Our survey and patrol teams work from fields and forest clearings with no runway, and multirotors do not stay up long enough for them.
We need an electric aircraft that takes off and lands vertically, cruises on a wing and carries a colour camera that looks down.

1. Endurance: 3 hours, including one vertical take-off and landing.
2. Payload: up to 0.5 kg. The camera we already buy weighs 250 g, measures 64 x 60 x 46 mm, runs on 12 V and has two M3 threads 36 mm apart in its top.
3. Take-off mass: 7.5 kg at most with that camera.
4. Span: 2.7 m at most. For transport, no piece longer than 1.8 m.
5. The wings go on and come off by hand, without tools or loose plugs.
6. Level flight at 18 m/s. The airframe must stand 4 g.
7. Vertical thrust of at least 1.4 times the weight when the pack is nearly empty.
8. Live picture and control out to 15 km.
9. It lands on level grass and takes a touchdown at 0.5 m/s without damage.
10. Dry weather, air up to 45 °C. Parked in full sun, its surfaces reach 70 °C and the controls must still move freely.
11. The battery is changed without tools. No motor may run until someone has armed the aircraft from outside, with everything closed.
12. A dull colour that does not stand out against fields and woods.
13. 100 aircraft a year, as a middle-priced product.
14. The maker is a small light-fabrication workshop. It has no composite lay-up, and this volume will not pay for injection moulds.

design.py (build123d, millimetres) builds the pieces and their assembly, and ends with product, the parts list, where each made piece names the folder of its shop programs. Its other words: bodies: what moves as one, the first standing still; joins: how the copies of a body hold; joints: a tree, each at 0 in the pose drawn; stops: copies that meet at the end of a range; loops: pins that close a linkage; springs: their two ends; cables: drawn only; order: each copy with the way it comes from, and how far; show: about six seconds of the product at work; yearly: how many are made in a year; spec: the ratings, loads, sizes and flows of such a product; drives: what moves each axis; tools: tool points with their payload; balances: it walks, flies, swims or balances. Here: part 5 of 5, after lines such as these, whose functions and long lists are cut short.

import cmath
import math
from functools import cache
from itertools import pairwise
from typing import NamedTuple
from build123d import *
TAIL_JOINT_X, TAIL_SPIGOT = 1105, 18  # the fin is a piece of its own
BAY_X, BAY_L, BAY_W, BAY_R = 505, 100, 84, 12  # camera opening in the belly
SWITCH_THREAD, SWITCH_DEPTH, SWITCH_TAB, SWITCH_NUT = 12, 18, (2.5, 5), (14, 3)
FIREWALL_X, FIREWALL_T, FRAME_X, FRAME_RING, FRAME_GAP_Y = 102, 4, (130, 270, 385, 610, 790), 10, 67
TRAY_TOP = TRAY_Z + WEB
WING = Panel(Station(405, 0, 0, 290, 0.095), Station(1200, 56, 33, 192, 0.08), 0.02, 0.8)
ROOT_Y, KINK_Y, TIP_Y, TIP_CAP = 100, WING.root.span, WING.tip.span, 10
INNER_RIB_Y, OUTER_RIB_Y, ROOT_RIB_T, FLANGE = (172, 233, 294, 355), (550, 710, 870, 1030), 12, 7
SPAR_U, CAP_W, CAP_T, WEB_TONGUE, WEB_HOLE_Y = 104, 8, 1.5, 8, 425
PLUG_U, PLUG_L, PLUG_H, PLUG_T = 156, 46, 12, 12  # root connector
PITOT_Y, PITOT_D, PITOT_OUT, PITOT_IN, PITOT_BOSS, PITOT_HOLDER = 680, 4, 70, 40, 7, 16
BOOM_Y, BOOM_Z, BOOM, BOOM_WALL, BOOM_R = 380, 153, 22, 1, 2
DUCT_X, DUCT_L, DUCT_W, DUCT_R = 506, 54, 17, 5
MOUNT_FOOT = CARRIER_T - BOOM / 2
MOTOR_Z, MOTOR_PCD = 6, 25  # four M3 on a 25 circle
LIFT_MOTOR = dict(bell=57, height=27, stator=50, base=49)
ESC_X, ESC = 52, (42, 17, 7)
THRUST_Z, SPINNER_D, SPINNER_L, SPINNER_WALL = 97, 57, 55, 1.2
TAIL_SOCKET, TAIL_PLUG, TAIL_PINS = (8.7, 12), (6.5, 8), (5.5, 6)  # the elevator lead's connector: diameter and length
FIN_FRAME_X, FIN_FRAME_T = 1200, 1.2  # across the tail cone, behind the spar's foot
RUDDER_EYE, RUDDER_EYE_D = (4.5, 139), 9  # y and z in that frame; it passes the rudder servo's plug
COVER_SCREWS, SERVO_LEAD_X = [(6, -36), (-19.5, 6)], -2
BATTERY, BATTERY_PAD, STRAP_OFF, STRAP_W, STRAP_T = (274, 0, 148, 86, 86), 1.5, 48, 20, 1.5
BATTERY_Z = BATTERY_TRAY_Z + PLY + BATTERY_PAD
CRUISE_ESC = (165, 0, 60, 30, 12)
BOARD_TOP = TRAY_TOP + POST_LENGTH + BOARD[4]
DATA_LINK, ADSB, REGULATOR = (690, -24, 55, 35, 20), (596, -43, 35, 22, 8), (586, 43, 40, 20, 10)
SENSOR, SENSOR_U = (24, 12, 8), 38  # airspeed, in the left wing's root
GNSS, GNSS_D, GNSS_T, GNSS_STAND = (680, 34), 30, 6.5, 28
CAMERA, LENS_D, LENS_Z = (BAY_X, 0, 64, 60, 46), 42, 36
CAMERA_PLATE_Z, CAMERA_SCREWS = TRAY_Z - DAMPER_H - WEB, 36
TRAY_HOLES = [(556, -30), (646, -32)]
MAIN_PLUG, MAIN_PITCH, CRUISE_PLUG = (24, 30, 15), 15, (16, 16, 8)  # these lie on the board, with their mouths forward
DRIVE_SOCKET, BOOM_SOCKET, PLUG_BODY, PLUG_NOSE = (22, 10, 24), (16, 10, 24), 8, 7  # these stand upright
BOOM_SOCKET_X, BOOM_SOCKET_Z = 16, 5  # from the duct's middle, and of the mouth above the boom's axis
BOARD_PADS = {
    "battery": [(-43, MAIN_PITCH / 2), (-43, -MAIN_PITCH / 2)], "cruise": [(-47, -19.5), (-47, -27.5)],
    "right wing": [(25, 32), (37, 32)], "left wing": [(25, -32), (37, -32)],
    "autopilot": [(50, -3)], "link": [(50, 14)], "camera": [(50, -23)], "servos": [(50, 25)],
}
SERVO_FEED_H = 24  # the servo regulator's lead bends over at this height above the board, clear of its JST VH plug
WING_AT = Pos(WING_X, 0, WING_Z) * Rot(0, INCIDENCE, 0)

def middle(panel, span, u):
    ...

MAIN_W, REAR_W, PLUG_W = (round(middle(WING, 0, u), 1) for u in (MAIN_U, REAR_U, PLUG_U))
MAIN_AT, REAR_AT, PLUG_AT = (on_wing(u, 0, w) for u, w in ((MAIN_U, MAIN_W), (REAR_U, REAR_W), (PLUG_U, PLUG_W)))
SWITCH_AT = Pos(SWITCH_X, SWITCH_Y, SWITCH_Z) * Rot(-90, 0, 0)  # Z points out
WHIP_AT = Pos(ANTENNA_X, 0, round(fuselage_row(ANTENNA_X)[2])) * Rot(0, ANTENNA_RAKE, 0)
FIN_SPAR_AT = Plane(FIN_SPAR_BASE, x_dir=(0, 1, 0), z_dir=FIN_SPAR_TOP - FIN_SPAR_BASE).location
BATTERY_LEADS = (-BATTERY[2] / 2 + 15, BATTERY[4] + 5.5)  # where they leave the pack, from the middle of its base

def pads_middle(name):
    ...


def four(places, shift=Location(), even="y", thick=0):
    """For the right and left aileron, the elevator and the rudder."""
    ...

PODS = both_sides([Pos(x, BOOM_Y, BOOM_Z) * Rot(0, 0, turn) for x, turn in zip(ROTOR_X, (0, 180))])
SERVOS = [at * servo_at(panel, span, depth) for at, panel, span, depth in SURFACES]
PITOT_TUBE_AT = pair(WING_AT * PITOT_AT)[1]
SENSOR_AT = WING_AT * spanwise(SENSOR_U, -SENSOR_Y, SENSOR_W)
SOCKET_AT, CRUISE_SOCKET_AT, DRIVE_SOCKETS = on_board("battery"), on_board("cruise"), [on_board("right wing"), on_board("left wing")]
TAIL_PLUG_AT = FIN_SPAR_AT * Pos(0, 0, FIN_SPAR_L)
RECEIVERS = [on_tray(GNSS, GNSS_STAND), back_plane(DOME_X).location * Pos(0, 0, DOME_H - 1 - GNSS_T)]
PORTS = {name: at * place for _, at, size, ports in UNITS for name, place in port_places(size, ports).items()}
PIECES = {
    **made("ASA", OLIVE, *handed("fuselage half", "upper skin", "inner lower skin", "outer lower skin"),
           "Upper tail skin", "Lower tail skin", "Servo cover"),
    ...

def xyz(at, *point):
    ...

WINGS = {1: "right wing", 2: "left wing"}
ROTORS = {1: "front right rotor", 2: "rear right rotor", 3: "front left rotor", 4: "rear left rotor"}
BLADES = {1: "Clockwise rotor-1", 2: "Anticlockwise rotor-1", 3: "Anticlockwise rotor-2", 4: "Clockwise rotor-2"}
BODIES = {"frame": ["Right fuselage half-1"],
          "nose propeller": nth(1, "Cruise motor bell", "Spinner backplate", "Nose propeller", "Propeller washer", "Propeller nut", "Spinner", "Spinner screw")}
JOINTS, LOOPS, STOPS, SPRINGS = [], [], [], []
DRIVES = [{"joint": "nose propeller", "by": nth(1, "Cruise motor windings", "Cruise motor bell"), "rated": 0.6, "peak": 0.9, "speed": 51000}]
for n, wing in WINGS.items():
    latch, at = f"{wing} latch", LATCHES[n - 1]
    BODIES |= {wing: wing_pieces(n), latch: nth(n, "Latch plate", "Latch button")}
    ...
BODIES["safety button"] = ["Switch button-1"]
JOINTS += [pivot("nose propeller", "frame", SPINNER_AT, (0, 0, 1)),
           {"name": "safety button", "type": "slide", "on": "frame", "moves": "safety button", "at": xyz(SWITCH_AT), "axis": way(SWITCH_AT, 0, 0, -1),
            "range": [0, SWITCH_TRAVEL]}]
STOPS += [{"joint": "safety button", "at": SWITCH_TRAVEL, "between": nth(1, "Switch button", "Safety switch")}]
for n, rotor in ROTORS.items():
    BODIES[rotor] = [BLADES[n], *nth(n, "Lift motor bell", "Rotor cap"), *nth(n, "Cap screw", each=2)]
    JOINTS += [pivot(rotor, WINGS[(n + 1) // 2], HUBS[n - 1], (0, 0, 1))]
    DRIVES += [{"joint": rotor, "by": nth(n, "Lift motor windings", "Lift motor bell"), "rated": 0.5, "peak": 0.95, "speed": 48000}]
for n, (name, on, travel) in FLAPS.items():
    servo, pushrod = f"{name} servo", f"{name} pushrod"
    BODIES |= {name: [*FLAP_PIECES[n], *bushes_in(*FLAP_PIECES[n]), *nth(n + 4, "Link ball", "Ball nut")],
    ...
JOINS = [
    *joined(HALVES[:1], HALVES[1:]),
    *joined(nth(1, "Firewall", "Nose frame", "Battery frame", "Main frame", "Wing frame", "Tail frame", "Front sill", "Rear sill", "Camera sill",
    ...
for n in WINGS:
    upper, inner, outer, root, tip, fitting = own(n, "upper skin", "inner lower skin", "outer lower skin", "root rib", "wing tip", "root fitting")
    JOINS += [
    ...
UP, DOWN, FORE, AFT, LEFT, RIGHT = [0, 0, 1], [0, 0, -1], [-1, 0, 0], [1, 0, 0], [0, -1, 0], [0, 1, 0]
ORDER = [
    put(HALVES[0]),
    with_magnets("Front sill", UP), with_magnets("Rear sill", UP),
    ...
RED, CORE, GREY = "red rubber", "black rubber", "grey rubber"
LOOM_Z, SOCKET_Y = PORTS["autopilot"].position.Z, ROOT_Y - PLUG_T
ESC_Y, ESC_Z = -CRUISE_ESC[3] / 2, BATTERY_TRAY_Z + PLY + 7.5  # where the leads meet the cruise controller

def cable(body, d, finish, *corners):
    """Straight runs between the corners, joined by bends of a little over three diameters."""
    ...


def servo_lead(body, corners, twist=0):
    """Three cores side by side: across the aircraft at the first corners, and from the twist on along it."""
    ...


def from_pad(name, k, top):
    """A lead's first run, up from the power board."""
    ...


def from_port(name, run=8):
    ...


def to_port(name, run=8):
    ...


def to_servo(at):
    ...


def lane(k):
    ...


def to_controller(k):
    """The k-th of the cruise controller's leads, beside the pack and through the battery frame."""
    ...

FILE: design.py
def wing_cables(n):
    body, side = WINGS[n], 3 - 2 * n

    def inside(u, y, w=None):
        return xyz(WING_AT, u, side * y, middle(WING, y, u) if w is None else w)

    plug = ROOT_Y + PLUG_T
    cables = servo_lead(body, [*(inside(PLUG_U + 2, y) for y in (plug, KINK_Y, OUTER_RIB_Y[1])), *to_servo(four(SERVOS, even="z")[n - 1])])
    for pod, end in zip(PODS[2 * n - 2:2 * n], (-1, 1)):
        level, windings = MOUNT_FOOT + ESC[2] / 2, LIFT_MOTOR["stator"] / 2 - 4
        stop, high = DUCT_X + end * (BOOM_SOCKET_X + BOOM_SOCKET[0] / 2), BOOM_Z + BOOM_SOCKET_Z - PLUG_BODY / 2
        for y in (-4, 0, 4):
            cables.append(cable(body, 2.5, CORE, xyz(pod, windings, y, MOTOR_Z + 6), xyz(pod, windings, y, level), xyz(pod, ESC_X - ESC[0] / 2, y, level)))
        for off, y, d, finish in ((19, -3, 3.4, RED), (14.5, 0.6, 3.4, CORE), (10.5, 3.4, 1.6, GREY)):
            start, bend = (xyz(pod, ESC_X + ESC[0] / 2 + x, y, level) for x in (0, 40))
            cables += [cable(body, d, finish, start, bend, (stop + end * 40, start[1], high), (stop, start[1], high)),
                       cable(body, d, finish, *(inside(PLUG_U + end * off, span, PLUG_W) for span in (BOOM_Y - BOOM_SOCKET[1] / 2, plug)))]
    if n == 2:
        def from_sensor(x, z):
            return [xyz(SENSOR_AT, x, 0, z), inside(SENSOR_U + x, KINK_Y + 15)]

        total, static = (xyz(PITOT_TUBE_AT, 0, 30, PITOT_IN + z) for z in (12, -7))
        cables += [
            cable(body, 2.6, "clear", *from_sensor(3, -8), total, *(xyz(PITOT_TUBE_AT, 0, 0, PITOT_IN + z) for z in (12, 0))),
            cable(body, 2.6, "clear", *from_sensor(-3, -8), inside(SENSOR_U + 12, OUTER_RIB_Y[0]), static, xyz(PITOT_TUBE_AT, 0, PITOT_D / 2, PITOT_IN - 7)),
            cable(body, 1.8, GREY, xyz(SENSOR_AT, 8, 0, 0), *(inside(u, WEB_HOLE_Y) for u in (SENSOR_U + 8, PLUG_U - 3)), inside(PLUG_U - 3, plug)),
        ]
    return cables


def power_cables():
    """From the pack to the board, and on to the wing sockets and the cruise drive."""
    cables = []
    for k, finish in enumerate((RED, CORE)):
        y, z, start = BOARD_PADS["battery"][k][1], BATTERY_Z + BATTERY_LEADS[1], BATTERY[0] + BATTERY_LEADS[0]
        plug, level = SOCKET_AT.position.X - 1.5 * MAIN_PLUG[0], BOARD_TOP + MAIN_PLUG[2] / 2
        x0, y0, z0 = xyz(CRUISE_SOCKET_AT, -1.5 * CRUISE_PLUG[0], BOARD_PADS["cruise"][k][1] - pads_middle("cruise").Y, CRUISE_PLUG[2] / 2)
        cables += [
            cable("frame", 6.5, finish, (start, y, z), (start + 35, y, z), (start + 95, y, level + 12), (plug - 30, y, level), (plug, y, level)),
            cable("frame", 3.4, finish, (x0, y0, z0), (x0 - 15 + 4 * k, y0, z0), (355, lane(k), z0 - 6), *to_controller(k)),
        ]
        for name, at, side in zip(WINGS.values(), DRIVE_SOCKETS, (1, -1)):
            x0, y0, z0 = xyz(at, BOARD_PADS[name][k][0] - pads_middle(name).X, side * DRIVE_SOCKET[1] / 2, DRIVE_SOCKET[2] + PLUG_BODY / 2)
            cables.append(cable("frame", 5.3, finish, (x0, y0, z0), (x0, side * SOCKET_Y, z0)))
    for y, d, finish, reach in (*((y, 3, CORE, 6) for y in (-3.5, 0, 3.5)), (7.2, 1.6, GREY, 0)):  # three phases, and the index sensor
        cables.append(cable("frame", d, finish, (CRUISE_ESC[0] - CRUISE_ESC[2] / 2, y, ESC_Z), (FRAME_X[0] - 4, y, ESC_Z),
                            (FIREWALL_X + 11, y, THRUST_Z - 18), (FIREWALL_X - reach, y, THRUST_Z - 18)))
    return cables


def light_cables():
    """Low rails and signals in the fuselage and the tail."""
    def through_eye(port):
        return from_port(port, FRAME_X[4] + 12 - PORTS[port].position.X)

    low, signal_x = TRAY_TOP + 3, PLUG_AT.X + 14
    leads = [
        (2.2, RED, *from_pad("autopilot", 0, LOOM_Z), from_port("autopilot")[0]),
        (2.2, RED, *from_pad("servos", 0, BOARD_TOP + SERVO_FEED_H), (540, 33, BOARD_TOP + SERVO_FEED_H),
         *((REGULATOR[0] - REGULATOR[2] / 2 - x, REGULATOR[1], low + 2) for x in (16, 0))),
        (3, RED, *from_port("servos", 18), (REGULATOR[0] + REGULATOR[2] / 2, REGULATOR[1], low + 2)),
        (2.2, RED, *from_pad("camera", 0, LOOM_Z), (*TRAY_HOLES[0], LOOM_Z), (*TRAY_HOLES[0], 112), *to_port("camera", 12)),
        (2.2, RED, *from_pad("link", 0, LOOM_Z), (538, 28, LOOM_Z), (551, 29, low), (645, 29, low), *to_port("link", 12)),
        (2.2, GREY, *from_port("video", 20), (*TRAY_HOLES[1], 102), *to_port("video in", 12.5)),
        (1.8, GREY, *from_port("telemetry", 4), *to_port("telemetry in", 4)),
        (1.8, GREY, *from_port("traffic", 18), (ADSB[0] + ADSB[2] / 2, ADSB[1] - 2, low + 2)),
        *((1.2, finish, *(Vector(*at) + Vector(0, 0, 0.7 * k) for at in (*through_eye("safety"), (850, 16, 146))),
           *(xyz(SWITCH_AT, x, -k * SWITCH_TAB[0], -SWITCH_DEPTH - 3) for x in (-40, -1.1))) for k, finish in ((1, RED), (-1, CORE))),
        (1.6, GREY, *from_port("cruise", 14), (564, -55, low), (375, -55, low), (350, lane(2), low - 8), *to_controller(2)),
        *((3.4, GREY, *from_port(name, 12), (signal_x, side * 56, PLUG_AT.Z), (signal_x, side * SOCKET_Y, PLUG_AT.Z))
          for name, side in zip(WINGS.values(), (1, -1))),
        (2.2, GREY, *from_port("front receiver"), (GNSS[0] - 25, GNSS[1], LOOM_Z), (*GNSS, LOOM_Z), xyz(RECEIVERS[0])),
        (2.2, GREY, *through_eye("rear receiver"), (850, 8, LOOM_Z), (900, 8, 152), xyz(RECEIVERS[1], 0, 0, -20), xyz(RECEIVERS[1])),
        (2.5, CORE, *from_port("antenna", 95), xyz(WHIP_AT, 0, 0, -28), xyz(WHIP_AT, 0, 0, -2)),
    ]
    elevator = [*through_eye("elevator"), (840, 2, 132), (TAIL_JOINT_X - 15, -2, 132), xyz(FIN_SPAR_AT, 0, 0, -20), xyz(TAIL_PLUG_AT, 0, 0, -TAIL_SOCKET[1])]
    tailplane = [*(xyz(TAIL_PLUG_AT, 0, 0, TAIL_PLUG[1] + z) for z in (0, 4.5)), *to_servo(SERVOS[1])]
    rudder = [*through_eye("rudder"), (840, 8, 136), (TAIL_JOINT_X - 15, 6, 136), (FIN_FRAME_X, *RUDDER_EYE), xyz(SERVOS[2], SERVO_LEAD_X, -106, 2), *to_servo(SERVOS[2])]
    return [*(cable("frame", *lead) for lead in leads), *servo_lead("frame", elevator, 6), *servo_lead("frame", tailplane), *servo_lead("frame", rudder, 6)]


def lifting(degrees):
    return {name: degrees * (-1 if BLADES[n].startswith("Clockwise") else 1) for n, name in ROTORS.items()}


def controls(roll, pitch, yaw):
    return {"right aileron servo": roll, "left aileron servo": -roll, "elevator servo": pitch, "rudder servo": yaw}


product = {
    "name": "VTOL fixed-wing drone",
    "yearly": 100,
    "pieces": PIECES,
    "bodies": BODIES,
    "joins": JOINS,
    "joints": JOINTS,
    "loops": LOOPS,
    "stops": STOPS,
    "springs": SPRINGS,
    "drives": DRIVES,
    "tools": [{"on": "Camera plate-1", "at": [BAY_X, 0, CAMERA_PLATE_Z - CAMERA[4] / 2], "payload_kg": 0.5}],
    "balances": True,
    # Rails, all from the pack's 200 A fuse through the main plug, which isolates everything, and the power board's shunt:
    #   22.2 V, 47 A in hover, 9 A in cruise, 226 A for seconds with all five motors at their peak (4 x 45 A, 43 A, and 3 A for the rest), against
    #     300 A of pack and main plug: 8 AWG to the board, a plugged 10 AWG pair to each wing connector (90 A), plugged 14 AWG pairs on to the
    #     four 60 A lift controllers and to the cruise controller, three phase leads to each motor
    #   5 V, 3 A: autopilot, and through it the satellite receivers, traffic receiver, airspeed sensor and safety switch
    #   6 V, 10 A, from the servo regulator, which takes 22.2 V through a 4 A fuse and the board's only JST VH plug: the autopilot's servo rail by a
    #     15 A plug, and from there the four servos, each on a three-core lead and a 3 A contact; stalled together they draw 4 x 1.5 A
    #   12 V, 2 A: camera, and data link with its fan, on two like JST XH plugs. The converters for 5 and 12 V each have a 2 A fuse ahead of them
    # Signals: autopilot outputs 1 to 4 to the lift controllers and 6, 7 to the ailerons through the wing connectors, 5 to the cruise
    # controller, 8 and 9 to elevator and rudder; airspeed on I2C, receivers on CAN and serial ports; video from camera to data link, and
    # 50 ohm coaxial cable from there to the antenna. The safety switch in the tail cone is pressed last, with the hatches shut;
    # it and the radio's kill command stop all five controllers. Motors sense their windings and brake electrically;
    # the cruise motor's index sensor tells its controller where to park the propeller,
    # and the controller reports level blades to the autopilot over its signal lead.
    # The bullet plugs on motors and controllers, the leads' slack, and the ties that hold them to frames and ribs are left out
    "cables": power_cables() + light_cables() + wing_cables(1) + wing_cables(2),
    "order": ORDER,
    "show": [
        {"move": controls(20, -20, 25), "seconds": 0.6},
        {"move": controls(-20, 20, -25), "seconds": 0.8},
        {"move": controls(0, 0, 0), "seconds": 0.4},
        {"move": lifting(1440), "seconds": 1.6, "steady": True},
        {"move": {**lifting(2520), "nose propeller": 1080, **controls(0, -10, 0)}, "seconds": 1.2, "steady": True},
        {"move": {"nose propeller": 2160, **controls(15, -5, 10)}, "seconds": 0.8, "steady": True},
        {"move": {"nose propeller": 3240, **controls(0, 0, 0)}, "seconds": 0.8, "steady": True},
    ],
    "spec": {
        "size": [None, 2 * TIP_Y, None], "volts": 22.2, "run_hours": 3,  # 3 hours at 16 m/s and 170 W
        "grams": 7500,
        "loads": [  # full thrust of a front rotor and of the propeller; at 4 g, the pack and the lift of an outer wing panel
            {"on": "Motor mount-1", "newtons": 40, "way": UP}, {"on": "Firewall-1", "newtons": 40, "way": FORE},
            {"on": "Battery tray-1", "newtons": 90, "way": DOWN}, {"on": "Spar web-1", "newtons": 90, "way": UP},
        ],
    },
}
